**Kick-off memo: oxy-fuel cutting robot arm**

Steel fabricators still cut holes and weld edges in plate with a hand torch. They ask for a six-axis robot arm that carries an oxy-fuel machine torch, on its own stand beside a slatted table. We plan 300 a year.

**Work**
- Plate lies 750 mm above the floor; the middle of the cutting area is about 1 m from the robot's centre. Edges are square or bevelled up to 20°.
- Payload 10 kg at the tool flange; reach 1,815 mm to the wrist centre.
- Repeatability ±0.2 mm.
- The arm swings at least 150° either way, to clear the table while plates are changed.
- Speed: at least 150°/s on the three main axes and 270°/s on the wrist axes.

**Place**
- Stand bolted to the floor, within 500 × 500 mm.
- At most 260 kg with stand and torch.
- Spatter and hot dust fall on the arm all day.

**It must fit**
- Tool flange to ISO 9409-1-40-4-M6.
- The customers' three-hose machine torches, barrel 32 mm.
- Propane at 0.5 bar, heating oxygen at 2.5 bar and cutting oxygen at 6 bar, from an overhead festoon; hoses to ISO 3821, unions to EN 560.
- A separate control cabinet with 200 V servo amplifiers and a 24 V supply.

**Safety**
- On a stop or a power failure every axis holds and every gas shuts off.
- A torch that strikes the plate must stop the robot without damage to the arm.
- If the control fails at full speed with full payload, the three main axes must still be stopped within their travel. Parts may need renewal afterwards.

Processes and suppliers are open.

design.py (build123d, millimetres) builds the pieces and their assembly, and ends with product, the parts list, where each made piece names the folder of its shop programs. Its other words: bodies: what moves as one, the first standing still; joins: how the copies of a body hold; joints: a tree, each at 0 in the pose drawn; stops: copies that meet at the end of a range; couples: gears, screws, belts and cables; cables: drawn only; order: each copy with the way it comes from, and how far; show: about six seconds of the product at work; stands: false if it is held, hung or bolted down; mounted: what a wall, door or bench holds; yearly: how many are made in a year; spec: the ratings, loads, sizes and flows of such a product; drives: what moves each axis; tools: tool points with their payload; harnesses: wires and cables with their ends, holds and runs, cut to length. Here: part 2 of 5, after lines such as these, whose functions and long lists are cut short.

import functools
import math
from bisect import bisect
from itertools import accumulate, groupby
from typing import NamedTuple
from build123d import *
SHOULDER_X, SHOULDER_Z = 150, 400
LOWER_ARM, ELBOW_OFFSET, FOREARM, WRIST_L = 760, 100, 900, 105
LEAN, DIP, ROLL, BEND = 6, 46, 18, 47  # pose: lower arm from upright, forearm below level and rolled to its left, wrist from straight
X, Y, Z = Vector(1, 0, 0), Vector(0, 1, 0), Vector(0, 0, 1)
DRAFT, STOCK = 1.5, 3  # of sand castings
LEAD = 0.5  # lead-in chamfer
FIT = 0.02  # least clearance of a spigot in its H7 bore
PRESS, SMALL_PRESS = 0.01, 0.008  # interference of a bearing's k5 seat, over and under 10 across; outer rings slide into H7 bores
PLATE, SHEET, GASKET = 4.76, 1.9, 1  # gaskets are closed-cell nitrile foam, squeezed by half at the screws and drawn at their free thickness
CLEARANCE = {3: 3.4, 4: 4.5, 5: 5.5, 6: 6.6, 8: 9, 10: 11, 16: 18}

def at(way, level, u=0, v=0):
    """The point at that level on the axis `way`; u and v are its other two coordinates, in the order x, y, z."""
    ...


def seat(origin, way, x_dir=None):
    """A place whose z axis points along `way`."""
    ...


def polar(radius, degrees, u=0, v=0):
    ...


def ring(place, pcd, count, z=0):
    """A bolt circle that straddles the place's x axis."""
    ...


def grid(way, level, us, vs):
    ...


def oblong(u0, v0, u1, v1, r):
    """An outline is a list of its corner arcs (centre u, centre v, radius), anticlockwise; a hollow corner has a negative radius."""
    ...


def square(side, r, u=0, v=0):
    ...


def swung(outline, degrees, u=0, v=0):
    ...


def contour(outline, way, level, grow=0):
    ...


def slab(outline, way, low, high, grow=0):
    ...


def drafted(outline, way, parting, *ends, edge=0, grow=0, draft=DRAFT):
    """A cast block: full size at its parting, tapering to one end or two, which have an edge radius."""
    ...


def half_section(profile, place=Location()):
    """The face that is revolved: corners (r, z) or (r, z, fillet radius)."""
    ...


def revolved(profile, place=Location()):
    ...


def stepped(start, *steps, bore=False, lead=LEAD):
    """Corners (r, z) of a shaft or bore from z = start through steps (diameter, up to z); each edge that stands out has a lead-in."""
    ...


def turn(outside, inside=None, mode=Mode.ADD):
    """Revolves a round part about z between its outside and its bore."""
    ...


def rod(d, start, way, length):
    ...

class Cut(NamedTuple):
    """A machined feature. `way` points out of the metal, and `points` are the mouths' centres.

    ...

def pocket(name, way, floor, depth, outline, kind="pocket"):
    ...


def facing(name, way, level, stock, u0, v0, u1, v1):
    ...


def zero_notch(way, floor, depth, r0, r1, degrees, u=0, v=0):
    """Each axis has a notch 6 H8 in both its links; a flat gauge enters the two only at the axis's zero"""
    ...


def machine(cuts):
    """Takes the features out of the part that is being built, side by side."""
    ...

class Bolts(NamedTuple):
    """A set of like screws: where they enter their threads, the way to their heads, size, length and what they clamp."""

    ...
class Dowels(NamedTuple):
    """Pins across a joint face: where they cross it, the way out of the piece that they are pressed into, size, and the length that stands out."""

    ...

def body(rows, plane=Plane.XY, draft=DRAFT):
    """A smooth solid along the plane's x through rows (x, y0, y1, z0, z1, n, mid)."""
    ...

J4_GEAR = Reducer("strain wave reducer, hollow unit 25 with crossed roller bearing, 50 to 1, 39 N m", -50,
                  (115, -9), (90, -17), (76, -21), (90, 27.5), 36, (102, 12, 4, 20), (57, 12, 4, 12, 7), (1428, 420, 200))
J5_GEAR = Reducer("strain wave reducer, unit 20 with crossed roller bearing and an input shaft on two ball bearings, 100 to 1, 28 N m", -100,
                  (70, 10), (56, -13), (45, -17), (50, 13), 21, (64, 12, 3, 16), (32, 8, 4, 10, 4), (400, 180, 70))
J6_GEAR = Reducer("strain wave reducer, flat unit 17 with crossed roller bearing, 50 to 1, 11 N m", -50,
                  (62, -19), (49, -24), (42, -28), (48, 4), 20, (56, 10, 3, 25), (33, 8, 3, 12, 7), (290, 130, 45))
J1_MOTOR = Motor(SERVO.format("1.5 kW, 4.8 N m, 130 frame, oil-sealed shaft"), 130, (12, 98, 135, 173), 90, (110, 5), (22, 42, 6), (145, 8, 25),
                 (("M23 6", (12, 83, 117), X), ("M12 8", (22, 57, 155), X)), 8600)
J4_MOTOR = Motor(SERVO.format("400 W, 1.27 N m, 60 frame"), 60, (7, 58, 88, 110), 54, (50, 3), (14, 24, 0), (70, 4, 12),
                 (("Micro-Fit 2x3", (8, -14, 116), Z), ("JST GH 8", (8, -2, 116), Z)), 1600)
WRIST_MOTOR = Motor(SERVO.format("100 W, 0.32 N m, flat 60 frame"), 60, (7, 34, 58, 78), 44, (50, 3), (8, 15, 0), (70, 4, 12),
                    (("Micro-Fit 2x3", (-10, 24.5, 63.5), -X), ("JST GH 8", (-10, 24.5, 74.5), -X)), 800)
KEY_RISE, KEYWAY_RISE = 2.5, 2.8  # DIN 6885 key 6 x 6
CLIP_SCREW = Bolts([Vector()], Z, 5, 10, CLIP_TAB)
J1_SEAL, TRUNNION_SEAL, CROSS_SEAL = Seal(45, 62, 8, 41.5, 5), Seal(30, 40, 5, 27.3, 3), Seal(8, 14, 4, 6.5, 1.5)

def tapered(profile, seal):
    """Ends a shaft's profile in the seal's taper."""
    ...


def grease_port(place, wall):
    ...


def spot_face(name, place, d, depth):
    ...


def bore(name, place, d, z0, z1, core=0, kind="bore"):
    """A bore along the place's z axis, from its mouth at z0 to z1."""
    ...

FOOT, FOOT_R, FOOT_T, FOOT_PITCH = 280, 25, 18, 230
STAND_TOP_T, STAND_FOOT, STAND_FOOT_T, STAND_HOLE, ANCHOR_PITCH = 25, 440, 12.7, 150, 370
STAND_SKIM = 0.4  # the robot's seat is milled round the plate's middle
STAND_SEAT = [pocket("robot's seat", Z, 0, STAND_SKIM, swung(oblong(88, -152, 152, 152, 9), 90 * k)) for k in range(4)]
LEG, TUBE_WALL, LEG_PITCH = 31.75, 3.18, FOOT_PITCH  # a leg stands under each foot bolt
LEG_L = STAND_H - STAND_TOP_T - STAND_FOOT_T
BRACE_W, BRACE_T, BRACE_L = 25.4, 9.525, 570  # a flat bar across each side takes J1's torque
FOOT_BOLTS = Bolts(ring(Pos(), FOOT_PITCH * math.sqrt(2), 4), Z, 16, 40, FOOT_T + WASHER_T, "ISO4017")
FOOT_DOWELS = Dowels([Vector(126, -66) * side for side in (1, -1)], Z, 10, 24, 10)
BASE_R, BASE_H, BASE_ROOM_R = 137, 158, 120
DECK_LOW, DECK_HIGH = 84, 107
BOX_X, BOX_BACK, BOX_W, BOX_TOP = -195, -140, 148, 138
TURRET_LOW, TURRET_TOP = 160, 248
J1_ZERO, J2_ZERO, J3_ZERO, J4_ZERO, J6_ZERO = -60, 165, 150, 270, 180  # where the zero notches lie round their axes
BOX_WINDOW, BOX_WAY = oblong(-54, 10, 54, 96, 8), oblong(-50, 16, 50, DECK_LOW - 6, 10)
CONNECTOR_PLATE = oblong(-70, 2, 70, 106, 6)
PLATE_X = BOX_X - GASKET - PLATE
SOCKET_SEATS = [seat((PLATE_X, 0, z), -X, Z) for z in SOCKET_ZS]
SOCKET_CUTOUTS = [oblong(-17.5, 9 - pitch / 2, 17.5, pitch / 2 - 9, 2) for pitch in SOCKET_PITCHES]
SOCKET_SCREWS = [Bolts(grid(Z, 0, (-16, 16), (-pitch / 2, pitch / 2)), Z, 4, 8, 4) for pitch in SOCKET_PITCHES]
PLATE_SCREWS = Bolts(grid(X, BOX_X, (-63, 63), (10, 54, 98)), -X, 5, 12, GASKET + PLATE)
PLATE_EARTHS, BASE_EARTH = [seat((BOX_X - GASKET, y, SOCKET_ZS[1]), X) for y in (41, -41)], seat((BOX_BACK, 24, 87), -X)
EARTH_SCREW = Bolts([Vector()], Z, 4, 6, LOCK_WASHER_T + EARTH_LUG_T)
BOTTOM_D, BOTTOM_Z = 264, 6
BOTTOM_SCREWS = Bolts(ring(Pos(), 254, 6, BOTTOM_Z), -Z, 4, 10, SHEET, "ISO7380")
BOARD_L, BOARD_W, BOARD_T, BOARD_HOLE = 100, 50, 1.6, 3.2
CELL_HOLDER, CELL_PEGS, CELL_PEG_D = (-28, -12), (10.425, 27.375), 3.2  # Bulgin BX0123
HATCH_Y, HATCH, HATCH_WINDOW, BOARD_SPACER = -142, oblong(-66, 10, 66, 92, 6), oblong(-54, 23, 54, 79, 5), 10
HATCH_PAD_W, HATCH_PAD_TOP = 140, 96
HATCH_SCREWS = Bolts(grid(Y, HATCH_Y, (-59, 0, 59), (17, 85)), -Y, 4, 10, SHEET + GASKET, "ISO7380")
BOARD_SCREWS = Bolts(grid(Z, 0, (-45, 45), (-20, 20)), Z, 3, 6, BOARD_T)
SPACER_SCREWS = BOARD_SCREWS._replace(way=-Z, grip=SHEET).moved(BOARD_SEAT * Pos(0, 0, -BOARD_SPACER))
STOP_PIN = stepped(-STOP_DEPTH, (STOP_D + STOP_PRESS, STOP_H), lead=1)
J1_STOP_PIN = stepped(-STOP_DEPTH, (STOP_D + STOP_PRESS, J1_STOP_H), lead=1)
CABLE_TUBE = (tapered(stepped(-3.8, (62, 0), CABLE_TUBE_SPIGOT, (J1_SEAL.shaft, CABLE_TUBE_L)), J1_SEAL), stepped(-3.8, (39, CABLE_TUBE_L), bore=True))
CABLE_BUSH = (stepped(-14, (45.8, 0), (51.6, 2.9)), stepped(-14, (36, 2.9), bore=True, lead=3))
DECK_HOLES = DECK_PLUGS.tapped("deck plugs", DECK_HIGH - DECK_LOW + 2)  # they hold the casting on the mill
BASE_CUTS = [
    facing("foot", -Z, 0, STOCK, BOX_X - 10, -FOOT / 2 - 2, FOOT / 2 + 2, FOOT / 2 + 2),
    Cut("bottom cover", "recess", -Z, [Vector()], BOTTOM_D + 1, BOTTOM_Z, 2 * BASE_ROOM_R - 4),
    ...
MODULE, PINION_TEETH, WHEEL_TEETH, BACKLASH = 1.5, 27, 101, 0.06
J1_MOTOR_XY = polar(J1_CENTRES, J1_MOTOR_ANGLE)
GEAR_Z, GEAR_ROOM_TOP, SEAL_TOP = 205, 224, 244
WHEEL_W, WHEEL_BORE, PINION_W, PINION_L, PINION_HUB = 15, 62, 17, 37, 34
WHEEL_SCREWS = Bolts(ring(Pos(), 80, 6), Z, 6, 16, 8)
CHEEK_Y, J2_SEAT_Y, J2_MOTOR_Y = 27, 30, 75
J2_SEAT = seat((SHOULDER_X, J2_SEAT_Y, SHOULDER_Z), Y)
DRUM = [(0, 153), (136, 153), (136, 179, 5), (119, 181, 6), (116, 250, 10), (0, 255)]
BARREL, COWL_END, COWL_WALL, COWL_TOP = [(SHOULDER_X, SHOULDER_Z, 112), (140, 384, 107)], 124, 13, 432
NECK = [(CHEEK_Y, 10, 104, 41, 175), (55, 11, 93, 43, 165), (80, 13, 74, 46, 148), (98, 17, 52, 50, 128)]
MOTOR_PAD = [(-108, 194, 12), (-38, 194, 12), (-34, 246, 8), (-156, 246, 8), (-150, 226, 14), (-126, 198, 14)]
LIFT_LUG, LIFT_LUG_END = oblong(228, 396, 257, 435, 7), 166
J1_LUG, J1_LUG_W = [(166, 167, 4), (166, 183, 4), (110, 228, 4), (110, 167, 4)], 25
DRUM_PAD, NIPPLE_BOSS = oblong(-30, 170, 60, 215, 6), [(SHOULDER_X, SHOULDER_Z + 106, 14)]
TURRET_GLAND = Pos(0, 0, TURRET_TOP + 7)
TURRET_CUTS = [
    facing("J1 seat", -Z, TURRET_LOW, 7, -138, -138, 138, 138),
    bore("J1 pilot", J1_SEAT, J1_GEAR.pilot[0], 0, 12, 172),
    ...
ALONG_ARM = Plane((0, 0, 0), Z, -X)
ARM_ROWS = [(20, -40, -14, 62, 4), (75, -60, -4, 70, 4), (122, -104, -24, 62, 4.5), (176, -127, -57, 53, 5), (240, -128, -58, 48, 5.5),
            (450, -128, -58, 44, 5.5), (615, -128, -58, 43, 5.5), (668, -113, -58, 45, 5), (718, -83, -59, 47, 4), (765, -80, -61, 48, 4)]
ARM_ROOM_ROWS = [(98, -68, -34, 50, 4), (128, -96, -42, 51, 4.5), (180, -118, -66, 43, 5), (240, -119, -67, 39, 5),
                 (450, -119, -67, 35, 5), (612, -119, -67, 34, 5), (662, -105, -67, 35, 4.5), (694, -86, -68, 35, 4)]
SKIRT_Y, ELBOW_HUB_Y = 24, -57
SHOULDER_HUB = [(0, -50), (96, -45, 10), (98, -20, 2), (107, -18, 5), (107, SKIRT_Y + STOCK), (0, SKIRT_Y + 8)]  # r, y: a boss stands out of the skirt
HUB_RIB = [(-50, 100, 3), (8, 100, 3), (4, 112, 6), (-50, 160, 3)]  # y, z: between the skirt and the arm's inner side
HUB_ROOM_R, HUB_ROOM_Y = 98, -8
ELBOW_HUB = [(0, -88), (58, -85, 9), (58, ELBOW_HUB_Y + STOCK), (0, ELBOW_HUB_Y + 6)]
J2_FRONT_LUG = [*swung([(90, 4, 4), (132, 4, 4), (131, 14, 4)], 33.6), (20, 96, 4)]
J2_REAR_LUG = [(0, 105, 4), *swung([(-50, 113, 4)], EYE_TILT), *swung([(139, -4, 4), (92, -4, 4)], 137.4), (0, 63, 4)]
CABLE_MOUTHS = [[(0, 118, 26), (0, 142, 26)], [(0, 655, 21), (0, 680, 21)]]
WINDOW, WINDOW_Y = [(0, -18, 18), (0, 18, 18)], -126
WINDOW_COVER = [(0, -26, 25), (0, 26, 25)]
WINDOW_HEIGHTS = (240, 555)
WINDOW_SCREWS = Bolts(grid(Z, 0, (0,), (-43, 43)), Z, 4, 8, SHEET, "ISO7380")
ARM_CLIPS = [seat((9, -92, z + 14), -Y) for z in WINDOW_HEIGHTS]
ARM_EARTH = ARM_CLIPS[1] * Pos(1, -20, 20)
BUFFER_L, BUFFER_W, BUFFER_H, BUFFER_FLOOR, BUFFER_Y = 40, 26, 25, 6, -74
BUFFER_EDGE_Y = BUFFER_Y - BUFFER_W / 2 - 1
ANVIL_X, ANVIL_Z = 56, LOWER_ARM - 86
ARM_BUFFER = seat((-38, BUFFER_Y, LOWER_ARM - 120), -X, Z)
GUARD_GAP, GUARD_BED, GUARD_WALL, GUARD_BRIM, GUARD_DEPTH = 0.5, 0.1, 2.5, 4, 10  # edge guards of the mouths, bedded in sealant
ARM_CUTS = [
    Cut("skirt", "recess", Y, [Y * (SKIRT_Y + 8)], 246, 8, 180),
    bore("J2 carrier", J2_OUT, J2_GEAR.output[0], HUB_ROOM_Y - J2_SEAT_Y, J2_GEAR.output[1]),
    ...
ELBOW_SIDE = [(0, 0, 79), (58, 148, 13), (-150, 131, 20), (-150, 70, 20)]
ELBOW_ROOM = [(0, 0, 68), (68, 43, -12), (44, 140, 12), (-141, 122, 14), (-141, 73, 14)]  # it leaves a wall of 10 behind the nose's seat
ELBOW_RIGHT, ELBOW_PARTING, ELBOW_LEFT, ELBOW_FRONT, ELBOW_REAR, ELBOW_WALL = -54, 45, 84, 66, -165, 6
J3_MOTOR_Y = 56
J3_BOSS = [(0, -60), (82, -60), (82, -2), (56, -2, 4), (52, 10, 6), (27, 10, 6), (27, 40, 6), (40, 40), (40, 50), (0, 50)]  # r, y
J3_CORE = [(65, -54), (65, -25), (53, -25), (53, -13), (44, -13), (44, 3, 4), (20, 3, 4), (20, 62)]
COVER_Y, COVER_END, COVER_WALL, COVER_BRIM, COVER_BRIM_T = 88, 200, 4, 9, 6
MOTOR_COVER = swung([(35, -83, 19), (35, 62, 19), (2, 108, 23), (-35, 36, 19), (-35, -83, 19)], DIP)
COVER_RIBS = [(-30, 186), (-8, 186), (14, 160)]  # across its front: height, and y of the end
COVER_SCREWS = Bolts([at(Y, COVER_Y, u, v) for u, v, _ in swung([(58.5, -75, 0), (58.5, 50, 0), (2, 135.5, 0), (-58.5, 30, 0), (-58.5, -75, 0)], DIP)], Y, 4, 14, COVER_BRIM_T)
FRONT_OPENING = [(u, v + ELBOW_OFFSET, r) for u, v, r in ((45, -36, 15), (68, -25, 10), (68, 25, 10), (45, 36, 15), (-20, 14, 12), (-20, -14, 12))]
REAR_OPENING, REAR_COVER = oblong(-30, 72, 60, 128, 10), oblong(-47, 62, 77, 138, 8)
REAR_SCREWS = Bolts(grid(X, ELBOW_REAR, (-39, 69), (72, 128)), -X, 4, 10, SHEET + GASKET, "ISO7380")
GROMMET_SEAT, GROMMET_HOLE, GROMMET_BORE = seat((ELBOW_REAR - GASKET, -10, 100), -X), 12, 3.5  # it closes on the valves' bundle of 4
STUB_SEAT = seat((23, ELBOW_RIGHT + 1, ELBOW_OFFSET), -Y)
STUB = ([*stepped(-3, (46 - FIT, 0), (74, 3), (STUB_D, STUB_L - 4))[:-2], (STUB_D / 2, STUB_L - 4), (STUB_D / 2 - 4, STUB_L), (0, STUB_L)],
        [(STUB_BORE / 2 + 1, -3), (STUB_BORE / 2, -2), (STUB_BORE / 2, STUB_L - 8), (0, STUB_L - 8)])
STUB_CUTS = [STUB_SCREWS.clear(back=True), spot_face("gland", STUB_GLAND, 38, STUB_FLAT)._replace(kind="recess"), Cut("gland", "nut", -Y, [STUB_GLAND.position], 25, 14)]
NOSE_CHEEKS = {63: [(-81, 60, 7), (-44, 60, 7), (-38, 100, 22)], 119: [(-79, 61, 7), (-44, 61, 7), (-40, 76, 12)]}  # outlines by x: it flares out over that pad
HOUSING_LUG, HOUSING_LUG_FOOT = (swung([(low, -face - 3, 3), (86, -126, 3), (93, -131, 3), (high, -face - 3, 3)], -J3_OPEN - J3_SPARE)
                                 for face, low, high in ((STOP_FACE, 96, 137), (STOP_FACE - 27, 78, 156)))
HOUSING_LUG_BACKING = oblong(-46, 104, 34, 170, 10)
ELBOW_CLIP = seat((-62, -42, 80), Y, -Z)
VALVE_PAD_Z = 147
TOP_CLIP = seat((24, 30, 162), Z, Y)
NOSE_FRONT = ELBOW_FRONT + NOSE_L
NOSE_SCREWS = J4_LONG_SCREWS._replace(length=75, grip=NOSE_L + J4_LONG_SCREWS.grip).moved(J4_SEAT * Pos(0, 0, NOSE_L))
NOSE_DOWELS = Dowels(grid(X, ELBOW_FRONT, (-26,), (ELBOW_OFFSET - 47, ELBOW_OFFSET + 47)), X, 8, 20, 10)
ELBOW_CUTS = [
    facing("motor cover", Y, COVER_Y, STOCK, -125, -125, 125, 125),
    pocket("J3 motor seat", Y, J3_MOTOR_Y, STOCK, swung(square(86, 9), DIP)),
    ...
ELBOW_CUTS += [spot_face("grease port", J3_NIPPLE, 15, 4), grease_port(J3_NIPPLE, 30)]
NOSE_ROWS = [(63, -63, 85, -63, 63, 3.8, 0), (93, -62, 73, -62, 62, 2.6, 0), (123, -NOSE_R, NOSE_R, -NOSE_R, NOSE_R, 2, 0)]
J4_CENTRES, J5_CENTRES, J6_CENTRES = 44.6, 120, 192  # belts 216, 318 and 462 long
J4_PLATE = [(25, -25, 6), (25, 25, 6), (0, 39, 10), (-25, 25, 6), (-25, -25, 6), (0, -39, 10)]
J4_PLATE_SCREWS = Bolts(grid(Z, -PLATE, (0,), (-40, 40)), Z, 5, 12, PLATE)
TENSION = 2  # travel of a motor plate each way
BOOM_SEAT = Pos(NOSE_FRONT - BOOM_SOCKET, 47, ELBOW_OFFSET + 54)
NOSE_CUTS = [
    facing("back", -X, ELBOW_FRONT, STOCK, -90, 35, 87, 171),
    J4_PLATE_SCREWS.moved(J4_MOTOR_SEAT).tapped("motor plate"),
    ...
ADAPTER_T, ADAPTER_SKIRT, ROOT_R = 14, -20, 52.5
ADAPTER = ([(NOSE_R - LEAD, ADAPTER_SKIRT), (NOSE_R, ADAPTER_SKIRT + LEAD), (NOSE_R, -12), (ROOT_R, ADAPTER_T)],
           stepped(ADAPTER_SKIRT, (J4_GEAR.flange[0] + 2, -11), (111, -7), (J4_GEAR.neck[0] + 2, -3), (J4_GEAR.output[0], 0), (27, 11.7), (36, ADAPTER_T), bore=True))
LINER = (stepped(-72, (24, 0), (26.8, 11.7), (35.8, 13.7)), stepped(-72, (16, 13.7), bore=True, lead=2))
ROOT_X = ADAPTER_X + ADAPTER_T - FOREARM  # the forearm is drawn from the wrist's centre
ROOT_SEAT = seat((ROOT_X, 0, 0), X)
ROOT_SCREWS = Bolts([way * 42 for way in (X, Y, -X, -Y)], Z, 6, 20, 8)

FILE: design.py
ROOT_DOWELS = Dowels([Vector(*polar(37, angle)) for angle in (60, 240)], -Z, 6, 14, 6)
ROOT_POCKET, ROOT_POCKET_FLOOR = oblong(ROOT_X + ROOT_SCREWS.grip, -7.5, ROOT_X + 66, 7.5, 3.5), 36.5
ROOT_WEB = (30, 8)  # bore and thickness of the web that traps the cable liner
ADAPTER_CUTS = [*J4_GEAR.output_screws.moved(Rot(180, 0, 0) * Pos(0, 0, -J4_GEAR.output[1])).sunk(7, "J4 output"),
                ROOT_SCREWS.moved(Pos(0, 0, ADAPTER_T)).tapped("forearm", ADAPTER_T + 3), *ROOT_DOWELS.moved(Pos(0, 0, ADAPTER_T)).hole_and_slot(),
                zero_notch(-Z, ADAPTER_SKIRT + 4, 4, 55, 65, J4_ZERO)]

# One casting from the root to the fork. Rows: x, underside and top, left and right side, fullness
ALONG_FORK = Plane((0, 0, 0), X, -Y)
TUBE_R, TUBE_BORE, FOREARM_WALL = 34, 55, 6
TUBE_ROWS = [(x, -TUBE_R, TUBE_R, -TUBE_R, TUBE_R, 2, 0) for x in (-655, -430)]
BAY_ROWS = [(-345, -36, 35, -35.5, 35, 2.1, 0), (-300, -40, 36.5, -38, 37, 2.5, 0), (-258, -48, 39, -42, 40.5, 3.3, 0), (-215, -54, 41, -44.5, 42.5, 4.2, 0),
            (-165, -54, 42, -44.5, 42.5, 4.5, 0)]
FOREARM_ROWS = [*[(x, -r, r, -r, r, 2, 0) for x, r in ((ROOT_X - STOCK, ROOT_R + 1), (-718, 43), (-686, 36))], *TUBE_ROWS, *BAY_ROWS,
                (-90, -48, 42, -44.5, 42.5, 4.5, 0), (-62, -45, 40, -43, 41, 4, 0), (-36, -33, 33, -40, 38, 3, 0)]
FOREARM_ROOM_ROWS = [(x, low + FOREARM_WALL, high - FOREARM_WALL, left + FOREARM_WALL, right - FOREARM_WALL, n, mid)
                     for x, low, high, left, right, n, mid in (TUBE_ROWS[1], *BAY_ROWS, (-86, -45, 42, -44.5, 42.5, 4.5, 0))]
FORK_LEFT, FORK_RIGHT, FORK_GAP, FORK_THROAT, J5_BOSS_R, J5_BOSS_Y = 46, -44, 33.5, -74, 38.5, 22
FORK_FACES = {1: FORK_LEFT, -1: FORK_RIGHT}
NECK_RIBS = (15, -15)  # two ribs blend the neck into the left belt cover
J6_BELT_SLANT = 4
J5_MOTOR_SEAT = seat((-J5_CENTRES, FORK_LEFT, 0), -Y)
J6_MOTOR_XZ = polar(-J6_CENTRES, J6_BELT_SLANT)
J6_MOTOR_SEAT = seat(at(Y, FORK_RIGHT, *J6_MOTOR_XZ), Y, at(Y, 0, *polar(1, J6_BELT_SLANT)))
MOTOR_WINDOW = oblong(-33, -31.5, 33, 31.5, 5)
LEFT_WINDOWS = [swung(MOTOR_WINDOW, 0, -J5_CENTRES), oblong(-228, -20, -182, 20, 12)]
RIGHT_WINDOWS = [swung(MOTOR_WINDOW, J6_BELT_SLANT, *J6_MOTOR_XZ), oblong(-143, -22, -92, 31, 8)]
WRIST_PLATE = [(25, -25, 5), (39, 0, 8), (25, 25, 5), (-25, 25, 5), (-40, 9, 6), (-40, -9, 6), (-25, -25, 5)]
WRIST_PLATE_SCREWS = Bolts([Vector(39, 0, -PLATE), *grid(Z, -PLATE, (-39,), (-8, 8))], Z, 4, 12, PLATE)
WRIST_PLATE_SEAT = Pos(0, 0, -PLATE) * Rot(180, 0, 0)  # its screws go in from the shaft's side
PULLEY_GAP = 4.5
# Each belt cover rises from a low brim to a slim ridge over its belt. Its outline at the joint and at the crest, by side
BELT_COVERS = {1: ([(0, 0, 40.5), (-145, 7, 30), (-216, 0, 28), (-145, -7, 30)], [(0, 0, 13), (-125, 3, 9), (-176, 0, 8), (-125, -3, 9)]),
               -1: ([(0, 0, 40.5), (-135, 7, 30.5), (-220, -15, 37), (-165, -20, 30)], [(0, 0, 13), (-135, -5, 9), (-208, -14.5, 12), (-165, -16, 9)])}
# Its sections, outside and inside: the share of the way from the one outline to the other, and the height above the joint
BELT_COVER_STOCK = 2
BELT_COVER_SKIN = [(-0.02, -BELT_COVER_STOCK), (0.002, 2), (0.04, 6), (0.14, 9.2), (0.29, 10.8), (0.44, 12.4), (0.57, 14.9), (0.69, 17.6), (0.84, 19.1), (1, 19.6)]
BELT_COVER_ROOM = [(0.15, -BELT_COVER_STOCK), (0.16, 1.4), (0.19, 4.6), (0.29, 6.6), (0.42, 7.9), (0.56, 9.6), (0.67, 11.9), (0.77, 14.2), (0.88, 15.3), (1, 15.7)]
BELT_COVER_HOLES = {1: [(-55, 31), (-175, 26), (-236, 0), (-175, -26), (-55, -31)],  # their bosses clear the motor plates' whole travel
                    -1: [(-55, 31), (-156, 26), (-249, -17), (-144, -40), (-55, -35)]}
BELT_COVER_SCREWS = {side: Bolts([at(Y, face, *p) for p in BELT_COVER_HOLES[side]], Y * side, 4, 12, 5) for side, face in FORK_FACES.items()}
J5_SEAT_Y = 35
J5_SEAT = seat((0, J5_SEAT_Y, 0), Y)
J5_CASE_SCREWS = J5_GEAR.case_screws._replace(way=Z, grip=J5_GEAR.flange[1])  # this unit is screwed on from its input side
BEARING_COVER_SEAT = seat((0, FORK_RIGHT, 0), -Y)
COVER_SEAL_Z = -10.5  # the cover's seal closes its bearing toward the fork's gap; the bearing floats, and the reducer alone locates the wrist
BEARING_COVER = (stepped(COVER_SEAL_Z - TRUNNION_SEAL.width, (56 - FIT, 0), (70, 3)),
                 stepped(COVER_SEAL_Z - TRUNNION_SEAL.width, (TRUNNION_SEAL.outside, COVER_SEAL_Z), (37, 1), (33, 3), bore=True))
BEARING_COVER_SCREWS = Bolts(ring(Pos(), 63, 4), Z, 3, 10, 3, "ISO7380")
# A port in the neck's right side carries the tube's core, and lets a driver reach the clip of the wrist's harness; a plug closes it
NECK_PORT_X, NECK_PORT_M, NECK_PORT_CORE = -305, 32, 26
NECK_PORT, NECK_CLIP = seat((NECK_PORT_X, -38, 0), -Y), seat((NECK_PORT_X, 22, 0), -Y, -Z)
ROOT_FACE = [pocket("root face", Y * side, -0.5 * side, ROOT_R + 3, oblong(ROOT_X - 20, -ROOT_R - 12, ROOT_X, ROOT_R + 12, 9)) for side in (1, -1)]
FOREARM_CUTS = [
    *[pocket("root screw", way * side, ROOT_POCKET_FLOOR * side, ROOT_R - ROOT_POCKET_FLOOR, ROOT_POCKET) for way in (Y, Z) for side in (1, -1)],
    ROOT_SCREWS.moved(ROOT_SEAT).clear("root", back=True),
    ROOT_DOWELS.moved(ROOT_SEAT).seats()._replace(core=ROOT_DOWELS.length - ROOT_DOWELS.proud + 0.5),
    facing("left face", Y, FORK_LEFT, STOCK, -260, -56, 43, 46),
    bore("J5 case", J5_SEAT, J5_GEAR.flange[0], FORK_LEFT - J5_SEAT_Y, 0, 48),
    bore("J5 neck", J5_SEAT, J5_GEAR.neck[0] + 1, 0, -14, 48, "recess"),
    J5_CASE_SCREWS.moved(J5_SEAT).tapped("J5 case"),
    WRIST_PLATE_SCREWS.moved(J5_MOTOR_SEAT * WRIST_PLATE_SEAT).tapped("J5 motor plate")._replace(depth=12),
    BELT_COVER_SCREWS[1].tapped("left cover", 15),
    facing("right face", -Y, FORK_RIGHT, STOCK, -260, -56, 43, 46),
    bore("bearing cover", BEARING_COVER_SEAT, 56, 0, -12, 48),
    BEARING_COVER_SCREWS.moved(BEARING_COVER_SEAT).tapped("bearing cover", 11),
    WRIST_PLATE_SCREWS.moved(J6_MOTOR_SEAT * WRIST_PLATE_SEAT).tapped("J6 motor plate")._replace(depth=12),
    BELT_COVER_SCREWS[-1].tapped("right cover", 15),
    bore("port", NECK_PORT, 46, STOCK, 0, 24, "recess"),
    Cut("port", "nut", -Y, [NECK_PORT.position], NECK_PORT_M, 14),
    spot_face("clip", NECK_CLIP, 20, 2),
    CLIP_SCREW.moved(NECK_CLIP).tapped("clip"),
    zero_notch(Z, 35, 7, 19, 29, 90),
]

# ---------------------------------------------------------------- Wrist
WRIST_HALF, WRIST_HUB_R, WRIST_FRONT, WRIST_NOSE_R = 20, 30, 66, 32.5
WRIST_ROWS = [(0, -29, 29, -21, 21, 5, 0), (28, -30, 30, -24, 24, 3.4, 0), (44, -31.5, 31.5, -29, 29, 2.4, 0),
              *[(x, -WRIST_NOSE_R, WRIST_NOSE_R, -WRIST_NOSE_R, WRIST_NOSE_R, 2, 0) for x in (60, WRIST_FRONT + STOCK)]]
J6_SEAT = seat((WRIST_FRONT, 0, 0), -X)
# A cap, pressed lightly onto the J6 reducer's case, covers its screws and carries the body's outline on to the flange
CAP_END, CAP_PRESS = WRIST_L - 5, 0.06
WRIST_CAP = ([(WRIST_NOSE_R - 0.3, WRIST_FRONT), (WRIST_NOSE_R, WRIST_FRONT + 0.3), (WRIST_NOSE_R, 89), (27.5, CAP_END)],
             stepped(WRIST_FRONT, (J6_GEAR.flange[0] - FIT - CAP_PRESS, 88.5), (51, CAP_END), bore=True, lead=0.3))
TRUNNION_SEAT = seat((0, -WRIST_HALF, 0), -Y)
TRUNNION_L, TRUNNION_SHOULDER, CROSS_SEAL_Z = 27, 17, 10
TRUNNION = (tapered(stepped(-3, (40 - FIT, 0), (55, 4), (TRUNNION_SEAL.shaft, TRUNNION_SHOULDER)), TRUNNION_SEAL) + stepped(TRUNNION_SHOULDER - LEAD, (25 + PRESS, TRUNNION_L))[1:],
            stepped(-3, (22, 0), (16, 5), (CROSS_SEAL.outside, CROSS_SEAL_Z), (12, CROSS_SEAL_Z + 2), (13.5, TRUNNION_L - 5), (16, TRUNNION_L), bore=True))
TRUNNION_SCREWS = Bolts(ring(Pos(), 48, 6), Z, 3, 10, 4)
BEARING_6805, BEARING_6801, BEARING_688 = (25, 37, 7), (12, 21, 5), (8, 16, 5)  # all the wrist's ball bearings are the sealed kind, 2RS
# The drive shaft runs in two bearings: the first is bonded against a shoulder, and a wave washer preloads the second, which floats
BEARING_6000, BEARING_6200, DRIVE_BEARINGS, BEARING_FLOAT = (10, 26, 8), (10, 30, 9), (22, 43), 0.4
WAVE_WASHER_X, WAVE_WASHER = DRIVE_BEARINGS[1] + BEARING_6200[2], (24.4, 29.6, 0.3, 1.4)
FLOATING_SEAT_DEPTH = WRIST_FRONT - DRIVE_BEARINGS[1] + BEARING_FLOAT
# A rib runs along the body's top, with the plug that lets the mitre gears' old grease out; the nipple is in its twin below
WRIST_RIB_W, WRIST_RIB_Z = 20, 33
WRIST_DRAIN, WRIST_NIPPLE = (seat((12, 0, side * (WRIST_RIB_Z - 2)), Z * side) for side in (1, -1))
WRIST_CUTS = [
    Cut("left face", "recess", Y, [Y * (WRIST_HALF + 9)], 84, 9),
    bore("J5 output", J5_SEAT, J5_GEAR.output[0], WRIST_HALF - J5_SEAT_Y, J5_GEAR.output[1]),
    J5_GEAR.output_screws.moved(J5_SEAT).clear("J5 output", back=True),
    zero_notch(Y, WRIST_HALF - 6, 6, 27, 37, 90),
    Cut("right face", "recess", -Y, [-Y * (WRIST_HALF + 9)], 84, 9),
    bore("gear room", TRUNNION_SEAT, 40, 0, -34),
    TRUNNION_SCREWS.moved(TRUNNION_SEAT).tapped("trunnion"),
    facing("J6 seat", X, WRIST_FRONT, 6, -34, -34, 34, 34),
    bore("J6 pilot", J6_SEAT, J6_GEAR.pilot[0], 0, 5),
    bore("floating bearing", J6_SEAT, BEARING_6200[1], 5, FLOATING_SEAT_DEPTH),
    bore("drive bearing", J6_SEAT, BEARING_6000[1], FLOATING_SEAT_DEPTH, WRIST_FRONT - DRIVE_BEARINGS[0]),
    Cut("mitre gear's way", "drill", X, [X * DRIVE_BEARINGS[0]], 22, 7),
    zero_notch(X, WRIST_FRONT - 6, 6, 29, 39, J6_ZERO),
    J6_GEAR.case_screws.moved(J6_SEAT).tapped("J6 case"),
    *[cut for place in (WRIST_DRAIN, WRIST_NIPPLE) for cut in (spot_face("grease port", place, 13, 2), grease_port(place, 20))],
]
MITRE_TEETH, MITRE_MODULE, MITRE_FACE, MITRE_BACK, MITRE_SCREW_Z = 20, 1, 4.5, 19, 16  # from the cones' apex
CROSS_AXIS, DRIVE_AXIS = seat((0, 0, 0), -Y), seat((0, 0, 0), X) * Rot(0, 0, 180 / MITRE_TEETH)
SHAFT_D, SHAFT_START = 8, 8
CROSS_SHAFT = (stepped(SHAFT_START, (SHAFT_D - FIT, MITRE_BACK), (10, WRIST_HALF), (SHAFT_D + SMALL_PRESS, WRIST_HALF + TRUNNION_L), lead=0.3)[:-1]
               + tapered(stepped(WRIST_HALF + TRUNNION_L + 0.5, (SHAFT_D - FIT, 59), lead=0.3)[1:], CROSS_SEAL))  # its flat is taped over while it passes the seal
DRIVE_SHAFT = stepped(SHAFT_START, (SHAFT_D - FIT, MITRE_BACK), (BEARING_6000[0] + SMALL_PRESS, DRIVE_BEARINGS[0] + BEARING_6000[2]), (12.5, DRIVE_BEARINGS[1]),
                      (BEARING_6000[0] + SMALL_PRESS, 53), (SHAFT_D - FIT, 64.5), lead=0.3)
CROSS_FLATS, DRIVE_FLATS = [(13.5, 18.5), (50, 57)], [(13.5, 18.5), (54, 61)]
J6_HUB_SCREW_X = 57
SPACER_END = WRIST_FRONT - J6_GEAR.pilot[1]
SPACER_START = WAVE_WASHER_X + WAVE_WASHER[3]
BEARING_SPACER = (stepped(SPACER_START, (BEARING_6200[1] - 0.05, SPACER_END), lead=0.2), stepped(SPACER_START, (24, SPACER_END), bore=True, lead=0.2))
SPACER_KEY_HOLE = Cut("hex key", "drill", X, [Vector(BEARING_6200[1] / 2, 0, J6_HUB_SCREW_X)], 4, 4)
FLANGE_T = 11
FLANGE_SEAT = seat((WRIST_L, 0, 0), X)
# ISO 9409-1-40-4-M6: rim 50 h8, recess 25 H7, four M6 and a dowel 6 H7 on a circle of 40. The recess's floor closes J6's grease room
FLANGE_BACK, RECESS_D, RECESS_DEPTH = -FLANGE_T - 2, 25, 6
TOOL_FLANGE = ([(0, FLANGE_BACK), *stepped(FLANGE_BACK, (J6_GEAR.bore - FIT, -FLANGE_T), (50, 0))],
               [(0, -RECESS_DEPTH), (RECESS_D / 2, -RECESS_DEPTH), (RECESS_D / 2, -LEAD), (RECESS_D / 2 + LEAD, 0)])
STEM_DISC, STEM_D, STEM_L, STEM_SHANK = 7, 16, 90, 22
TOOL_SCREWS = Bolts(ring(Pos(), 40, 4), Z, 6, 16, STEM_DISC)
TOOL_DOWEL = Dowels([Vector(0, 20, 0)], Z, 6, 14, 6)
FLANGE_CUTS = [*J6_GEAR.output_screws.moved(FLANGE_SEAT.inverse() * J6_SEAT).sunk(4, "J6 output"), TOOL_SCREWS.tapped("tool", FLANGE_T),
               Cut("dowel", "ream", Z, TOOL_DOWEL.points, TOOL_DOWEL.d, FLANGE_T), zero_notch(Z, -5, 5, 22, 32, J6_ZERO)]

# ---------------------------------------------------------------- Torch and its hoses
STEM = stepped(-4, (25 - FIT, 0), (56, STEM_DISC), (STEM_D - FIT, STEM_L + STEM_SHANK))
STEM_FLATS = [(STEM_L + 2, STEM_L + 20)]
STEM_CUTS = [TOOL_SCREWS.clear(back=True), TOOL_DOWEL.holes(STEM_DISC)]
BREAKAWAY_D, BREAKAWAY_L, BREAKAWAY_SET_Z = 58, 46, (6, 16)
BREAKAWAY_SEAT = FLANGE_SEAT * Pos(0, 0, STEM_L)
BREAKAWAY_SWITCH, BREAKAWAY_SOCKET = (Rot(0, 0, angle) * seat((BREAKAWAY_D / 2 + 7, 0, 24), X) for angle in (-35, 180))
BRACKET_X, BRACKET_T, BRACKET_W = WRIST_L + STEM_L + BREAKAWAY_L, 10, 42
BRACKET_SCREWS = Bolts(ring(Pos(), 34, 4, BREAKAWAY_L), Z, 5, 20, BRACKET_T)
TORCH_TILT, TORCH_D = 19, 32
TORCH = Pos(BRACKET_X + 49, 0, 85) * Rot(0, TORCH_TILT - 90, 0)  # in the clamp's middle; z runs up the torch
CLAMP_H, CLAMP_BACK, CLAMP_NOSE, CLAMP_SLIT = 18, -22, 33, 2
CLAMP_SCREW = Bolts([Vector(25, -CLAMP_SLIT / 2, 0)], Y, 6, 35, BRACKET_W / 2 + CLAMP_SLIT / 2)
# A machine torch with the usual barrel of 32. Its three gases stay apart down to the nozzle, which seats on three cones and mixes them
LANCE_D, TORCH_TOP, TORCH_HEAD_D, NOZZLE_TIP = 12.7, 30, 28, -152
CONE = [(6, -141), (2.5, -128)]  # the nozzle's seat, 30 degrees
NUT_M, NUT_PITCH, NUT_THREAD, NOZZLE_COLLAR, FLAME_CIRCLE = 15, 1, (-141, -133), -143.5, 6.2
JETS = [Z * NOZZLE_TIP, *ring(Pos(), FLAME_CIRCLE, 6, NOZZLE_TIP)]
# Fuel and heating oxygen each pass a needle valve in the head, on which the flame is lit and trimmed; z is the distance from the torch's axis
GAS_ANGLES, CROSSING_Z = (-60, 180, 60), TORCH_TOP - 9  # fuel, cutting oxygen, heating oxygen
NEEDLE_VALVES = [Rot(0, 0, angle) * seat((0, 0, CROSSING_Z), X) for angle in GAS_ANGLES[::2]]
NEEDLE_M, NEEDLE_PITCH, NEEDLE_SEAT, NEEDLE_SEAT_D, NEEDLE_LIFT, NEEDLE_THREAD, BONNET_END, KNOB_D = 5, 0.5, 6.5, 2.5, 2.5, (12, 20), 23, 12
NEEDLE_STEM = 3
# Gas unions are to EN 560, G1/4 at the valves and G1/8 on the torch: right-hand for oxygen, left-hand with a notched nut for fuel
G1_4, G1_8, UNION_L, UNION_NUT_L, GAS_BORE = (13.157, 1.337), (9.728, 0.907), 10, 14, 3.5
UNION_NUTS = {G1_4: 17, G1_8: 12}
TORCH_PORTS = [Pos(*polar(8.5, angle), TORCH_TOP + UNION_L) for angle in GAS_ANGLES]
HOSE_D, HOSE_BORE = 10, 5  # braided welding hose, ISO 3821
TRAY_X, TRAY_Y, TRAY_H = (-210, -110), (-48, 68), 24
HOOD_TOP, HOOD_LOW, HOOD_FRONT, HOOD_SHOULDER = 237, 153, -134, 14
SHEET_BEND_R, PAINT_ROOM = 2, 0.12  # the hood clears the tray by the paint of both
HOOD_SCREWS = {side: Bolts(grid(Y, y - side * SHEET, (-203, -122), (VALVE_PAD_Z + 16,)), Y * side, 4, 10, 2 * SHEET + PAINT_ROOM, "ISO7380") for side, y in zip((-1, 1), TRAY_Y)}
VALVE_L, VALVE_PORT_Z = 30, 12
VALVE_SEATS = [Pos(-180, y, VALVE_PAD_Z + SHEET) for y in (-24, 10, 44)]
VALVE_SCREWS = Bolts(grid(Z, 0, (0,), (-8, 8)), -Z, 4, 6, SHEET)
VALVE_PORTS = [seat((side * VALVE_L / 2, 0, VALVE_PORT_Z), X * side) for side in (1, -1)]  # outlet, inlet
VALVE_SOCKET = Vector(-22, 0, 45)
TAIL_L, ARRESTOR_L, NIPPLE_L, NIPPLE_STUD = 24, 42, 15, 7
BOOM_RUN, BOOM_RISE, BOOM_ANGLE, BOOM_REACH = 205, 205, 72, 339  # straight lengths between its bends
HANGER_D, HANGER_L, HANGER_R, HANGER_AT, HANGER_TURN = 6.35, 90, 25, 171, 65


# ================================================================ Stand
def make_stand_top():
    with BuildPart() as top:
        with BuildSketch(Plane.XY.offset(STAND_SKIM)):
            RectangleRounded(FOOT, FOOT, FOOT_R)
            Circle(STAND_HOLE / 2, mode=Mode.SUBTRACT)
        extrude(amount=-STAND_TOP_T - STAND_SKIM)
        machine([*STAND_SEAT, FOOT_BOLTS.tapped(through=STAND_TOP_T), FOOT_DOWELS.seats()])
    return top.part


def make_stand_foot():
    with BuildPart() as foot:
        with BuildSketch():
            RectangleRounded(STAND_FOOT, STAND_FOOT, FOOT_R)
            Circle(STAND_HOLE / 2, mode=Mode.SUBTRACT)
            with GridLocations(ANCHOR_PITCH, ANCHOR_PITCH, 2, 2):  # for M16 floor anchors
                Circle(10, mode=Mode.SUBTRACT)
        extrude(amount=STAND_FOOT_T)
    return foot.part


def make_stand_leg():
    with BuildPart() as leg:
        with BuildSketch():
            RectangleRounded(LEG, LEG, TUBE_WALL + 1)
            RectangleRounded(LEG - 2 * TUBE_WALL, LEG - 2 * TUBE_WALL, 1, mode=Mode.SUBTRACT)
        extrude(amount=LEG_L)
    return leg.part


def make_stand_brace():
    """Laps onto two legs."""
    with BuildPart() as brace:
        Box(BRACE_T, BRACE_W, BRACE_L)
    return brace.part


# ================================================================ Base
@functools.cache
def base_skin():
    top = BASE_H + STOCK
    with BuildPart() as skin:
        turn([(BASE_R + 1, -STOCK), (BASE_R - 3, top), (123, top), (121, DECK_HIGH, 6), (0, DECK_HIGH)], [(0, -STOCK)])
        add(drafted(square(FOOT, FOOT_R), Z, -STOCK, FOOT_T + 2, edge=3, grow=0.5))
        add(drafted(oblong(BOX_X - 20, -BOX_W / 2, -90, BOX_W / 2, 8), Z, -STOCK, BOX_TOP + 2, edge=6) - revolved([(0, 90), (126, 90), (126, top), (0, top)]))
        add(drafted(oblong(-HATCH_PAD_W / 2, HATCH_Y - 20, HATCH_PAD_W / 2, -90, 8), Z, -STOCK, HATCH_PAD_TOP, edge=3))
        split(bisect_by=Plane.YZ.offset(BOX_X - STOCK))  # the core forms these two faces, so they need no draft
        split(bisect_by=Plane(Y * (HATCH_Y - STOCK), z_dir=Y))
        for corner in range(45, 360, 90):  # two ribs beside each foot bolt
            for side in (-24, 24):
                root, tip = contour(oblong(120, side - 5.5, 164, side + 5.5, 4), Z, 15), contour(oblong(120, side - 3.5, 131, side + 3.5, 2), Z, 85)
                add(Rot(0, 0, corner) * Solid.make_loft([root, tip], ruled=True))
    return skin.part


@functools.cache
def base_room(reach=10):
    """The cable room under the deck, and its ways to connector plate and hatch."""
    with BuildPart() as room:
        turn([(BASE_ROOM_R, -STOCK), (BASE_ROOM_R - 1, DECK_LOW, 8), (0, DECK_LOW)], [(0, -STOCK)])
        add(slab(BOX_WINDOW, X, BOX_X - reach, BOX_BACK))
        add(slab(BOX_WAY, X, BOX_BACK - 1, -80))
        add(slab(HATCH_WINDOW, Y, HATCH_Y - reach, -95))
    return room.part


def make_base():
    with BuildPart() as base:
        add(base_skin())
        add(base_room(), mode=Mode.SUBTRACT)
        machine([*BASE_CUTS, DECK_HOLES])
    return base.part


def make_bottom_cover():
    with BuildPart() as cover:
        with BuildSketch(Plane.XY.offset(BOTTOM_Z)):
            Circle(BOTTOM_D / 2)
        extrude(amount=-SHEET)
        machine([BOTTOM_SCREWS.clear()])
    return cover.part


CONNECTOR_PLATE_TAPS = [*[bolts.moved(place).tapped("socket", PLATE) for bolts, place in zip(SOCKET_SCREWS, SOCKET_SEATS)], EARTH_SCREW.moved(*PLATE_EARTHS).tapped("earth", PLATE)]


def make_connector_plate():
    with BuildPart() as plate:
        add(slab(CONNECTOR_PLATE, X, PLATE_X, PLATE_X + PLATE))
        add([place * slab(cutout, Z, -PLATE, 0) for place, cutout in zip(SOCKET_SEATS, SOCKET_CUTOUTS)], mode=Mode.SUBTRACT)
        machine([PLATE_SCREWS.clear(), *CONNECTOR_PLATE_TAPS])
    return plate.part

def make_connector_gasket():
    with BuildPart() as gasket:
        add(slab(CONNECTOR_PLATE, X, BOX_X - GASKET, BOX_X))
        add(slab(BOX_WINDOW, X, BOX_X - GASKET, BOX_X), mode=Mode.SUBTRACT)
        machine([PLATE_SCREWS.clear()])
    return gasket.part


def make_hatch():
    with BuildPart() as hatch:
        add(slab(HATCH, Y, HATCH_Y - GASKET - SHEET, HATCH_Y - GASKET))
        machine([HATCH_SCREWS.clear(), SPACER_SCREWS.clear()])
    return hatch.part


def make_hatch_gasket():
    with BuildPart() as gasket:
        add(slab(HATCH, Y, HATCH_Y - GASKET, HATCH_Y))
        add(slab(HATCH_WINDOW, Y, HATCH_Y - GASKET, HATCH_Y), mode=Mode.SUBTRACT)
        machine([HATCH_SCREWS.clear()])
    return gasket.part


def make_encoder_board():
    with BuildPart() as board:
        with BuildSketch():
            Rectangle(BOARD_L, BOARD_W)
            with Locations(*BOARD_SCREWS.points):
                Circle(BOARD_HOLE / 2, mode=Mode.SUBTRACT)
            with Locations(CELL_HOLDER), Locations(*[(x, 0) for x in CELL_PEGS]):
                Circle(CELL_PEG_D / 2, mode=Mode.SUBTRACT)
        extrude(amount=BOARD_T)
    return board.part


def make_cable_tube():
    with BuildPart() as tube:
        turn(*CABLE_TUBE)
    return tube.part


def make_cable_bush():
    with BuildPart() as bush:
        turn(*CABLE_BUSH)
    return bush.part


def make_stop_pin():
    with BuildPart() as pin:
        turn(STOP_PIN)
    return pin.part


def make_j1_stop_pin():
    with BuildPart() as pin:
        turn(J1_STOP_PIN)
    return pin.part


# ================================================================ Turret
def neck_outline(row):
    _, foot_rear, foot_front, head_rear, head_front = row
    return [(foot_front - 12, 248, 12), (head_front - 20, 304, 20), (head_rear + 20, SHOULDER_Z, 20), (foot_rear + 12, 248, 12)]


@functools.cache
def turret_drum():
    with BuildPart() as drum:
        revolve(half_section(DRUM), Axis.Z)
        add(drafted(MOTOR_PAD, Y, 0, -58, 78, edge=5))
        add(drafted(J1_LUG, Y, 0, -J1_LUG_W / 2, J1_LUG_W / 2, edge=2))  # meets the stop on the base at 168.5 degrees
        add(drafted(DRUM_PAD, Y, 60, 140) & rod(268, Z * TURRET_LOW, Z, 70))
        add(rod(52, TURRET_GLAND.position + Z * STOCK, -Z, 10))
    return drum.part


@functools.cache
def turret_skin():
    with BuildPart() as skin:
        add(drafted(BARREL, Y, CHEEK_Y, COWL_END, edge=7))
        add(Solid.make_loft([contour(neck_outline(row), Y, row[0]) for row in NECK]))
        add(drafted(BARREL, Y, COWL_END + 1, J2_MOTOR_Y + STOCK, edge=5, grow=-COWL_WALL), mode=Mode.SUBTRACT)
        add(drafted(oblong(0, COWL_TOP, 300, 600, 8), Y, COWL_END + 1, J2_MOTOR_Y + STOCK, edge=4), mode=Mode.SUBTRACT)
        add(drafted(LIFT_LUG, Y, 60, LIFT_LUG_END, edge=3))
        add(turret_drum())
        add(drafted(NIPPLE_BOSS, Y, CHEEK_Y, 72, edge=5))
    return skin.part


@functools.cache
def turret_rooms():
    """The cored rooms of the J1 gears and of the J2 reducer."""
    with BuildPart() as gears:
        turn([(88, 148), (88, GEAR_ROOM_TOP, 5), (25, GEAR_ROOM_TOP), (25, SEAL_TOP - STOCK)])
        add(revolved([(0, 189), (29, 189, 5), (29, 258), (0, 258)], Pos(*J1_MOTOR_XY)))
    return gears.part, revolved([(0, -STOCK - 1), (77, -STOCK - 1), (77, 13), (62, 13), (62, 32, 3), (52, 32), (52, 49), (0, 49)], J2_SEAT)


def make_turret():
    with BuildPart() as turret:
        add(turret_skin())
        add(turret_rooms(), mode=Mode.SUBTRACT)
        machine(TURRET_CUTS)
    return turret.part


def tooth_half_angle(teeth, module, r, backlash):
    """Half the angle that an involute tooth of 20 degrees spans at radius r."""
    pressure, pitch = math.radians(20), module * teeth / 2
    roll = math.acos(min(1, pitch * math.cos(pressure) / r))
    return math.degrees((math.pi * module / 2 - backlash) / (2 * pitch) + math.tan(pressure) - pressure - math.tan(roll) + roll)


def gear_face(teeth):
    root, tip = MODULE * (teeth / 2 - 1.25), MODULE * (teeth / 2 + 1)
    radii = [root + (tip - root) * k / 6 for k in range(7)]
    flanks = [[Vector(polar(r, k * 360 / teeth + side * tooth_half_angle(teeth, MODULE, r, BACKLASH))) for r in radii[::-side]] for k in range(teeth) for side in (-1, 1)]
    return Face(Wire([edge for k, flank in enumerate(flanks) for edge in (Edge.make_line(flanks[k - 1][-1], flank[0]), Edge.make_spline(flank))]))


WHEEL_BORE_PROFILE = stepped(0, (WHEEL_BORE, WHEEL_W), bore=True)
WHEEL_CUTS = WHEEL_SCREWS.sunk(WHEEL_W - WHEEL_SCREWS.grip, "centre gear")


def make_j1_wheel():
    with BuildPart() as wheel:
        extrude(gear_face(WHEEL_TEETH), WHEEL_W, dir=Z)
        turn(WHEEL_BORE_PROFILE, mode=Mode.SUBTRACT)
        machine(WHEEL_CUTS)
    return wheel.part


PINION_BORE_PROFILE = stepped(0, (J1_MOTOR.shaft[0], PINION_L), bore=True)


def keyway(motor, z0, z1):
    d, _, key = motor.shaft
    return Solid.make_box(d / 2 + KEYWAY_RISE, key, z1 - z0, Plane((0, -key / 2, z0)))


def make_j1_pinion():
    with BuildPart() as pinion:
        extrude(gear_face(PINION_TEETH), PINION_W, dir=Z)
        turn(stepped(1, (PINION_HUB, PINION_L)))
        turn(PINION_BORE_PROFILE, mode=Mode.SUBTRACT)
        add(keyway(J1_MOTOR, 0, PINION_L), mode=Mode.SUBTRACT)
    return pinion.part


# ================================================================ Lower arm
def arm_body(rows):
    return body([(z, outer, inner, -half, half, n, 0) for z, outer, inner, half, n in rows], ALONG_ARM, draft=2.2)


@functools.cache
def lower_arm_skin():
    with BuildPart() as skin:
        add(revolved(SHOULDER_HUB, seat((0, 0, 0), Y, -Z)))
        add(arm_body(ARM_ROWS))
        add(revolved(ELBOW_HUB, seat((0, 0, LOWER_ARM), Y, Z)))
        for lug, outer in ((J2_FRONT_LUG, -18), (J2_REAR_LUG, -55.5)):
            add(slab(lug, Y, -60, 30) & drafted(oblong(outer, 30, SKIRT_Y + 1, 130, 5), X, 0, -120, 120))
        add(drafted(HUB_RIB, X, 0, -7, 7, edge=2.5))
        add(drafted(swung(oblong(-16, -24, 14, 24, 4), 0, BUFFER_Y, ANVIL_Z), X, 0, ANVIL_X, edge=2, draft=1))
    return skin.part


@functools.cache
def lower_arm_room():
    with BuildPart() as room:
        add(arm_body(ARM_ROOM_ROWS))
        add([drafted([(place.position.X, place.position.Z, 8.5)], Y, -60, place.position.Y - 2, draft=3) for place in (*ARM_CLIPS, ARM_EARTH)], mode=Mode.SUBTRACT)
        add(drafted(swung(oblong(-10, -34, 18, 34, 8), 0, ARM_BUFFER.position.X, ARM_BUFFER.position.Z), Y, -60, BUFFER_EDGE_Y - 6, edge=5), mode=Mode.SUBTRACT)  # behind the buffer
    return room.part


def shoulder_room(reach=10):
    """The skirt hides the J2 reducer."""
    return revolved([(0, HUB_ROOM_Y), (HUB_ROOM_R, HUB_ROOM_Y, 3), (HUB_ROOM_R, SKIRT_Y + reach), (0, SKIRT_Y + reach)], seat((0, 0, 0), Y, -Z))


def lower_arm_openings(reach=-135):
    """Two mouths for the harness and two hand holes, all on the arm's outer side."""
    windows = [slab([(u, v + z, r) for u, v, r in WINDOW], Y, reach, -115) for z in WINDOW_HEIGHTS]
    return windows + [slab(mouth, Y, reach, floor) for mouth, floor in zip(CABLE_MOUTHS, (-64, -80))]


def make_lower_arm():
    with BuildPart() as arm:
        add(lower_arm_skin())
        add(lower_arm_openings(), mode=Mode.SUBTRACT)
        add([lower_arm_room(), shoulder_room()], mode=Mode.SUBTRACT)
        machine(ARM_CUTS)
    return arm.part


def edge_guard(mouth):
    """Lines a mouth of the arm; its brim lies on the skin, and keeps clear of the elbow hub."""
    skin = arm_body(ARM_ROWS)
    with BuildPart() as guard:
        add(slab(mouth, Y, -140, -60, GUARD_BRIM) & Pos(0, -GUARD_BED - 3.5, 0) * skin)
        add(Pos(0, -GUARD_BED, 0) * skin & (slab(mouth, Y, -141, -59, GUARD_BRIM + 1) - slab(mouth, Y, -141, -59, -GUARD_GAP)), mode=Mode.SUBTRACT)
        add([Pos(0, GUARD_DEPTH, 0) * skin, slab(mouth, Y, -141, -59, -GUARD_GAP - GUARD_WALL), rod(117, Z * LOWER_ARM, -Y, 140)], mode=Mode.SUBTRACT)
    return guard.part


def make_lower_edge_guard():
    return edge_guard(CABLE_MOUTHS[0])


def make_upper_edge_guard():
    return edge_guard(CABLE_MOUTHS[1])


def make_window_cover():
    with BuildPart() as cover:
        add(slab(WINDOW_COVER, Z, 0, SHEET))
        machine([WINDOW_SCREWS.clear()])
    return cover.part


# ================================================================ Elbow
@functools.cache
def elbow_skin():
    with BuildPart() as skin:
        add(drafted(ELBOW_SIDE, Y, ELBOW_PARTING, ELBOW_RIGHT, ELBOW_LEFT, edge=8))
        add(drafted(MOTOR_COVER, Y, ELBOW_PARTING, COVER_Y + STOCK, grow=COVER_BRIM + 1.5))  # tray under the motor cover
        add(drafted(MOTOR_COVER, Y, ELBOW_PARTING, ELBOW_PARTING - 6, grow=COVER_BRIM + 1.5, edge=5))
        add(drafted([(TOP_CLIP.position.X, 150, 15)], Y, ELBOW_PARTING, 21, 48, edge=2))  # pad of the hose clip
        add(drafted(HOUSING_LUG, Y, ELBOW_RIGHT + 10, BUFFER_EDGE_Y, edge=2, grow=0.5, draft=1))
        add(Solid.make_loft([contour(HOUSING_LUG_FOOT, Y, ELBOW_RIGHT + 10), contour(HOUSING_LUG, Y, BUFFER_Y + BUFFER_W / 2, -0.5)], ruled=True))
    return skin.part


@functools.cache
def elbow_room(reach=14):
    on_j3 = seat((0, 0, 0), Y)
    with BuildPart() as room:
        add(drafted(ELBOW_ROOM, Y, ELBOW_PARTING, ELBOW_RIGHT + ELBOW_WALL + 1, ELBOW_LEFT - ELBOW_WALL, edge=3))
        add(revolved(J3_BOSS, on_j3), mode=Mode.SUBTRACT)
        add(slab(MOTOR_COVER, Y, 40, COVER_Y, 3) & slab(oblong(-130, -130, 130, 58, 1), Y, 0, 99), mode=Mode.SUBTRACT)  # the J3 motor's wall
        add(slab(oblong(-25, 12, 25, 41, 6), Z, -80, -10), mode=Mode.SUBTRACT)  # grease duct
        for screws, d, height in ((NOSE_SCREWS, 13, 20), (NOSE_DOWELS, 18, 18), (COVER_SCREWS, 11, 16), (REAR_SCREWS, 14, 17), (CLIP_SCREW.moved(TOP_CLIP), 14, 18)):  # bosses
            add([rod(d, p, -screws.way, height) for p in screws.points], mode=Mode.SUBTRACT)
        add(rod(78, STUB_SEAT.position, Y, 13), mode=Mode.SUBTRACT)
        add(drafted(HOUSING_LUG_BACKING, Y, ELBOW_RIGHT, ELBOW_RIGHT + 20, edge=4) - rod(54, STUB_SEAT.position, Y, 30), mode=Mode.SUBTRACT)
        add(rod(14, ELBOW_CLIP.position, -Y, 10), mode=Mode.SUBTRACT)
        add(drafted(MOTOR_COVER, Y, COVER_Y + reach, J3_MOTOR_Y + STOCK, grow=-COVER_WALL, edge=3, draft=0))
        add(drafted(swung(oblong(-48, -96, 48, -84, 5.5), DIP), Y, 70, 47, edge=3))
        add(revolved([(0, ELBOW_RIGHT - reach), (65, ELBOW_RIGHT - reach), *J3_CORE[1:], (0, 62)], on_j3))
        add(slab(oblong(-17, 19, 17, 33, 5), Z, -52, 0))
        add(slab(FRONT_OPENING, X, 50, ELBOW_FRONT + reach))
        add(slab(REAR_OPENING, X, ELBOW_REAR - reach, -140))
    return room.part


def make_elbow_housing():
    with BuildPart() as housing:
        add(elbow_skin())
        add(elbow_room(), mode=Mode.SUBTRACT)
        machine(ELBOW_CUTS)
    return housing.part


MOTOR_COVER_CUTS = [facing("joint face", -Y, COVER_Y, STOCK, -125, -125, 125, 125), COVER_SCREWS.clear(back=True)]


def motor_cover_skin():
    with BuildPart() as skin:
        add(drafted(MOTOR_COVER, Y, COVER_Y - STOCK, COVER_END, edge=12))
        add(drafted(MOTOR_COVER, Y, COVER_Y - STOCK, COVER_Y + COVER_BRIM_T, grow=COVER_BRIM + 0.5))
        add([drafted(swung([(48, v, 5), (53, v, 5)], DIP), Y, COVER_Y, end, edge=2) for v, end in COVER_RIBS])
    return skin.part


def motor_cover_room():
    return drafted(MOTOR_COVER, Y, COVER_Y - STOCK, COVER_END - COVER_WALL, edge=8, grow=-COVER_WALL)


def make_motor_cover():
    with BuildPart() as cover:
        add(motor_cover_skin())
        add(motor_cover_room(), mode=Mode.SUBTRACT)
        machine(MOTOR_COVER_CUTS)
    return cover.part


def make_rear_cover():
    with BuildPart() as cover:
        add(slab(REAR_COVER, X, ELBOW_REAR - GASKET - SHEET, ELBOW_REAR - GASKET))
        add(rod(GROMMET_HOLE, GROMMET_SEAT.position, -X, SHEET), mode=Mode.SUBTRACT)
        machine([REAR_SCREWS.clear()])
    return cover.part


def make_rear_gasket():
    with BuildPart() as gasket:
        add(slab(REAR_COVER, X, ELBOW_REAR - GASKET, ELBOW_REAR))
        add(slab(REAR_OPENING, X, ELBOW_REAR - GASKET, ELBOW_REAR), mode=Mode.SUBTRACT)
        machine([REAR_SCREWS.clear()])
    return gasket.part


def make_cable_stub():
    with BuildPart() as stub:
        turn(*STUB)
        machine(STUB_CUTS)
    return stub.part


@functools.cache
def nose_skin():
    with BuildPart() as skin:
        add(body(NOSE_ROWS, Plane.XY.offset(ELBOW_OFFSET), draft=0))
        add(drafted([(BOOM_SEAT.position.Y - inward, BOOM_SEAT.position.Z - inward, 15) for inward in (0, 8)], X, NOSE_ROWS[0][0], NOSE_ROWS[-1][0]))
        add(Solid.make_loft([contour(outline, X, x) for x, outline in NOSE_CHEEKS.items()]))
    return skin.part


@functools.cache
def nose_room(reach=4):
    with BuildPart() as room:
        add(drafted([(0, ELBOW_OFFSET, 30), (J4_CENTRES, ELBOW_OFFSET, 24)], X, ELBOW_FRONT - reach, 88.5, edge=3, draft=0))  # for the belt
        add(rod(58, at(X, 85, 0, ELBOW_OFFSET), X, 10))
        add(rod(84, at(X, 94, 0, ELBOW_OFFSET), X, NOSE_FRONT + reach - 94))
    return room.part


def make_elbow_nose():
    with BuildPart() as nose:
        add(nose_skin())
        add(nose_room(), mode=Mode.SUBTRACT)
        machine(NOSE_CUTS)
    return nose.part


def motor_plate(outline, motor, screws):
    with BuildPart() as plate:
        add(slab(outline, Z, -PLATE, 0))
        with BuildSketch():
            Circle(motor.pilot[0] / 2 + 0.15)
            with Locations(*[(p.X, p.Y) for p in screws.points]):
                SlotCenterToCenter(2 * TENSION, CLEARANCE[screws.m])
        extrude(amount=-PLATE, mode=Mode.SUBTRACT)
        machine([motor.screws.tapped("motor", PLATE)])
    return plate.part


def make_j4_motor_plate():
    return motor_plate(J4_PLATE, J4_MOTOR, J4_PLATE_SCREWS)


def make_wrist_motor_plate():
    return motor_plate(WRIST_PLATE, WRIST_MOTOR, WRIST_PLATE_SCREWS)


# ================================================================ Forearm
def make_forearm_adapter():
    with BuildPart() as adapter:
        turn(*ADAPTER)
        machine(ADAPTER_CUTS)
    return adapter.part


def make_cable_liner():
    with BuildPart() as liner:
        turn(*LINER)
    return liner.part


@functools.cache
def forearm_skin():
    with BuildPart() as skin:
        add(body(FOREARM_ROWS, ALONG_FORK))
        for side, face in FORK_FACES.items():  # the covers' seats run on as the fork's arms
            add(drafted(BELT_COVERS[side][0], Y, 0, face + side * STOCK, grow=1.3))
        for z in NECK_RIBS:
            add(Solid.make_loft([contour([(-335, z / 3, 6), (-232, z, 8)], Y, 28), contour([(-268, 0.8 * z, 2.5), (-232, z, 2.5)], Y, FORK_LEFT - 0.5)], ruled=True))
        add(drafted([(NECK_PORT_X, 0, 21)], Y, 0, NECK_PORT.position.Y - STOCK))
    return skin.part
